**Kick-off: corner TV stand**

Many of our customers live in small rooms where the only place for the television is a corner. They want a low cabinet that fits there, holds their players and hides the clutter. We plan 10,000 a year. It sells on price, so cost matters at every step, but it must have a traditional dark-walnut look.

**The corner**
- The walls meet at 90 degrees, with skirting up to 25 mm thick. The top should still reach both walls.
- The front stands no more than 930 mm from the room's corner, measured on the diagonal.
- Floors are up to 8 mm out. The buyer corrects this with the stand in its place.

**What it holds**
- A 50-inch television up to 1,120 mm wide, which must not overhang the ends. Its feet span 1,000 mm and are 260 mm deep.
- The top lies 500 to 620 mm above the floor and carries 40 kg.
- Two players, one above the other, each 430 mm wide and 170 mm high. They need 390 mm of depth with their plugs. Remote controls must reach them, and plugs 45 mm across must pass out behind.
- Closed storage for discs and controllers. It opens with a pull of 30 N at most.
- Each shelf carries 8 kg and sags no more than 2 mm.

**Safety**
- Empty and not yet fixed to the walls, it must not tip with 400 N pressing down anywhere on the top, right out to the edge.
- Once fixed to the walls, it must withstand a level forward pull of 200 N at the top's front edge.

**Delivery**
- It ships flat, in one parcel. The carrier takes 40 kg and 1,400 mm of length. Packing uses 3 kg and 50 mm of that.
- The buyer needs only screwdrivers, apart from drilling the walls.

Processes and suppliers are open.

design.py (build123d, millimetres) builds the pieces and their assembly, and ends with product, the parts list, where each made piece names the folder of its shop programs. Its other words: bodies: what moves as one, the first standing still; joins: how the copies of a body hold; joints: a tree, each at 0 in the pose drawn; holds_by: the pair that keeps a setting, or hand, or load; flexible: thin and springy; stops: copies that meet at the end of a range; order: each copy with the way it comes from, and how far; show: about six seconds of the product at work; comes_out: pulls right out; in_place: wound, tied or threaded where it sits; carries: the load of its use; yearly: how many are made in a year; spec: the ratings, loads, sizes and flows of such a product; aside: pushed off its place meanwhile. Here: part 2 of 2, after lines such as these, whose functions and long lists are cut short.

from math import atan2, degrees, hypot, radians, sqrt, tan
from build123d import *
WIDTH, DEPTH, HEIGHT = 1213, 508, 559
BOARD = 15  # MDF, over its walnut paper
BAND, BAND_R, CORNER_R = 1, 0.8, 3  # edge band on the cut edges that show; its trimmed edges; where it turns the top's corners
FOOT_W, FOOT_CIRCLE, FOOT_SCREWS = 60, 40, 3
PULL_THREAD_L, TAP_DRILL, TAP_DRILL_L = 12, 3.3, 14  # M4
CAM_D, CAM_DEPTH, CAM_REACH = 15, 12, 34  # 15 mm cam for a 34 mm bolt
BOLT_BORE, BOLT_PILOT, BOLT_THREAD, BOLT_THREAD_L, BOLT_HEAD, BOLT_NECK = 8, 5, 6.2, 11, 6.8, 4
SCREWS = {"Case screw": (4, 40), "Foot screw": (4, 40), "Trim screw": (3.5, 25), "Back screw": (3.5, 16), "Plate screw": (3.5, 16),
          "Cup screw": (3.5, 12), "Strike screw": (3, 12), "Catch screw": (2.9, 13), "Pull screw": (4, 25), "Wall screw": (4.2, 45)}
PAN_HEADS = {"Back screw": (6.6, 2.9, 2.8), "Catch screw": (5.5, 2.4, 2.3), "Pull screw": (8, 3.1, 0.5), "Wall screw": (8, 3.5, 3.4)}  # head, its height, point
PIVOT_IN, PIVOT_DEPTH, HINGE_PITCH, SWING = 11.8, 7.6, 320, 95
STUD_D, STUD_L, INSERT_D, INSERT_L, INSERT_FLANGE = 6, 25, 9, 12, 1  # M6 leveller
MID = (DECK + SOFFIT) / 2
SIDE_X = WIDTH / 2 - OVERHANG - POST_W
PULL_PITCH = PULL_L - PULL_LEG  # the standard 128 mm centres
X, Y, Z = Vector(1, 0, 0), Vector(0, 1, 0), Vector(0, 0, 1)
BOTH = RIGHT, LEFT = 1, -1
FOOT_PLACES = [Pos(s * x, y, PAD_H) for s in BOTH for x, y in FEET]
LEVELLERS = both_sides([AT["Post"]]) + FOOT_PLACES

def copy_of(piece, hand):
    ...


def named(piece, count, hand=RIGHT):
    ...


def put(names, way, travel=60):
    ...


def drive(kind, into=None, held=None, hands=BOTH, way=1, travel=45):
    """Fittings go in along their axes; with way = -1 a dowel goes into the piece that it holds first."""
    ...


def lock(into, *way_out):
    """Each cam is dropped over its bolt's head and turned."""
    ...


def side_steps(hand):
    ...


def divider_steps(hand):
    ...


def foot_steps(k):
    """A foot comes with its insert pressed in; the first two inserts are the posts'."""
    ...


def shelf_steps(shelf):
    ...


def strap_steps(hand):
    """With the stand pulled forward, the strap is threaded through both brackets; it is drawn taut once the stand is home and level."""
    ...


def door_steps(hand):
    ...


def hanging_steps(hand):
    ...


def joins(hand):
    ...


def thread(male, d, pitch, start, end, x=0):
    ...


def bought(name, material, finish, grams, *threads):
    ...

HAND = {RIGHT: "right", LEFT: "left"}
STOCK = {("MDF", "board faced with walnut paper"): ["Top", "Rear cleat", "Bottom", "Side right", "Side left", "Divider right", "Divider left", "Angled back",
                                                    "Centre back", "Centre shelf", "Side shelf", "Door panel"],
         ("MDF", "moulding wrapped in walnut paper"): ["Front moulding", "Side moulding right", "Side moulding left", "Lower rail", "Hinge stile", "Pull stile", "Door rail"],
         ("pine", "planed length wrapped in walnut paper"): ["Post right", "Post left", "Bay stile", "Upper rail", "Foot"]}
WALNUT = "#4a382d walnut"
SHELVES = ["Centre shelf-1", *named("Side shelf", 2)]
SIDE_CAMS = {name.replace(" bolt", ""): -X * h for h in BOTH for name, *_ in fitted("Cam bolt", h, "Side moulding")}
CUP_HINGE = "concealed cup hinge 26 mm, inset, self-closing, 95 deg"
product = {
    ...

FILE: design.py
    "pieces": {
        **{name: {"folder": name.lower().replace(" ", "_"), "material": wood, "finish": WALNUT} for (wood, _), names in STOCK.items() for name in names},
        **{f"{board} band": bought(f"edge band {BOARD} x {BAND}, ABS, walnut print, off the roll", "ABS", WALNUT, grams) | {"flexible": True}
           for board, grams in {"Top": 48, "Centre shelf": 8, "Side shelf": 4, "Divider": 7}.items()},
        "Pull": {"folder": "pull", "material": "zinc", "finish": "#7d7460 antique brass",
                 "threads": [thread(False, SCREWS["Pull screw"][0], 0.7, 0, PULL_THREAD_L, s * PULL_PITCH / 2) for s in BOTH]},
        **{name: {"bought": ("ISO7045 M" if name == "Pull screw" else "TAPPING " if name in PAN_HEADS else "WOOD ") + f"{d}x{length}"}
           for name, (d, length) in SCREWS.items()},
        **{name: bought("anti-tip bracket for furniture, nylon, for 20 mm webbing", "PA6", "black plastic", 6) for name in ("Strap bracket", "Wall bracket")},
        "Strap": bought("anti-tip strap 20 x 400, nylon webbing with buckle, 500 N", "fabric", "black webbing", 12),
        "Wall plug": bought("wall plug 6 x 35, nylon", "PA6", "grey plastic", 0.8),
        **{name: bought("wood dowel 6 x 30, beech, fluted", "beech", "beech", 0.6) for name in ("Dowel", "Door dowel")},
        "Hinge arm": bought(CUP_HINGE, "mild steel", "nickel-plated steel", 40),
        "Hinge cup": bought(CUP_HINGE, "mild steel", "nickel-plated steel", 13),
        "Catch": bought("magnetic catch 40 x 16, 2 kg", "abs", "brown plastic", 11),
        "Strike": bought("strike plate 40 x 26 for a magnetic catch", "mild steel", "zinc steel", 12),
        "Insert": bought("knock-in insert nut M6 x 13 for wood, barbed and flanged", "zinc alloy", "zinc", 4, thread(False, STUD_D, 1, -INSERT_FLANGE, INSERT_L)),
        "Leveller": bought("levelling glide M6 x 25, slotted stud, plastic pad 22 x 6, 50 kg", "zinc steel", "black plastic", 8, thread(True, STUD_D, 1, 0, STUD_L)),
        "Cam bolt": bought("cam connector bolt 34, wood thread, 5 mm hole", "zinc steel", "zinc steel", 8.7, thread(True, BOLT_THREAD, -2.2, 0, -BOLT_THREAD_L)),
        "Cam": bought("cabinet cam fitting 15 x 11.5, board 15, zinc", "zinc", "zinc", 7),
        "Shelf pin": bought("shelf support pin 5 x 16, steel, 15 kg", "mild steel", "nickel", 2.7),
        "Screw cap": bought("hole cover cap 10, for an 8 mm hole", "LDPE", "#5a463b plastic", 0.4)},
    "bodies": {
        "case": ["Bottom-1"],
        **{f"{HAND[h]} door": [name for step in door_steps(h) for name in step["put"] if "Hinge arm" not in name] for h in BOTH},
        **{name.lower(): [name] for name in named("Leveller", len(LEVELLERS))}},
    "joins": [*joins(RIGHT), *joins(LEFT), ["Front moulding-1", "Top-1", "glue"], ["Rear cleat-1", "Top-1", "glue"],
              ["Top band-1", "Top-1", "glue"], ["Centre shelf band-1", "Centre shelf-1", "glue"],
              *[[f"Insert-{k}", leg, "press"] for k, leg in enumerate(["Post right-1", "Post left-1", *named("Foot", len(FOOT_PLACES))], 1)]],
    "joints": [
        # A door is held shut by its magnet; a leveller is kept set by thread friction
        *[{"name": f"{HAND[h]} door", "type": "hinge", "on": "case", "moves": f"{HAND[h]} door", "at": [h * (SIDE_X - PIVOT_IN), BOARD - PIVOT_DEPTH, MID],
           "axis": [0, 0, h], "range": [0, SWING], "holds_by": [copy_of("Strike", h), copy_of("Catch", h)]} for h in BOTH],
        *[{"name": name.lower(), "type": "screw", "on": "case", "moves": name.lower(), "at": place.position, "axis": -Z, "pitch": 1,
           "range": [0, 360 * STUD_L], "comes_out": True} for name, place in zip(named("Leveller", len(LEVELLERS)), LEVELLERS)]],
    "stops": [{"joint": f"{HAND[h]} door", "at": 0, "between": [copy_of("Strike", h), copy_of("Catch", h)]} for h in BOTH],
    "order": [
        {"put": ["Bottom-1"]},
        *drive("Dowel", "Lower rail", way=-1), put("Lower rail-1", -Y),
        *side_steps(RIGHT), *side_steps(LEFT), *lock("Side"), *lock("Post"),
        *[step for k in range(len(FOOT_PLACES)) for step in foot_steps(k + 1)], put(named("Foot screw", FOOT_SCREWS * len(FOOT_PLACES)), -Z),
        put(named("Leveller", len(LEVELLERS)), -Z), *drive("Dowel", "Bottom"),
        {"group": "bay", "steps": [{"put": ["Upper rail-1"]}, *drive("Dowel", "Bay stile", way=-1), *divider_steps(RIGHT), *divider_steps(LEFT)]},
        put("@bay", Z, HEIGHT), put(named("Angled back", 2), Z, HEIGHT), *drive("Case screw"), *drive("Back screw", held="Angled back"),
        *drive("Shelf pin", travel=15), *[step for shelf in SHELVES for step in shelf_steps(shelf)], *hanging_steps(RIGHT), *hanging_steps(LEFT),
        *drive("Dowel", "Top", way=-1), *drive("Dowel", "Side moulding", way=-1), *[put(cam, way) for cam, way in SIDE_CAMS.items()],
        {"group": "top", "steps": [{"put": ["Top-1"]}, {"put": ["Top band-1"], "in_place": "wound"},
                                   put(["Front moulding-1", "Rear cleat-1"], -Z), put([copy_of("Side moulding", h) for h in BOTH], -Z),
                                   *drive("Trim screw", "Top"), *drive("Cam bolt", "Top"), *drive("Cam bolt", "Side moulding"),
                                   put(named("Catch", 2), -Z), *drive("Catch screw")]},
        put("@top", Z) | {"aside": {cam: way * CAM_DEPTH for cam, way in SIDE_CAMS.items()}},
        *lock("Top", Y * DEPTH), *drive("Trim screw", "Front moulding"),
        put("Centre back-1", Y), *drive("Back screw", held="Centre back"),
        *strap_steps(RIGHT), *strap_steps(LEFT)],
    "show": [{"move": {"left door": SWING}, "seconds": 1.5}, {"move": {"right door": SWING}, "seconds": 1.5},
             {"move": {"left door": 0}, "seconds": 1.5}, {"move": {"right door": 0}, "seconds": 1.5}],
    "carries": [{"on": ["Top-1"], "newtons": 445}, *[{"on": [shelf], "newtons": 90} for shelf in SHELVES]],
    "spec": {"size": [WIDTH, DEPTH, HEIGHT], "grams": 33000}}
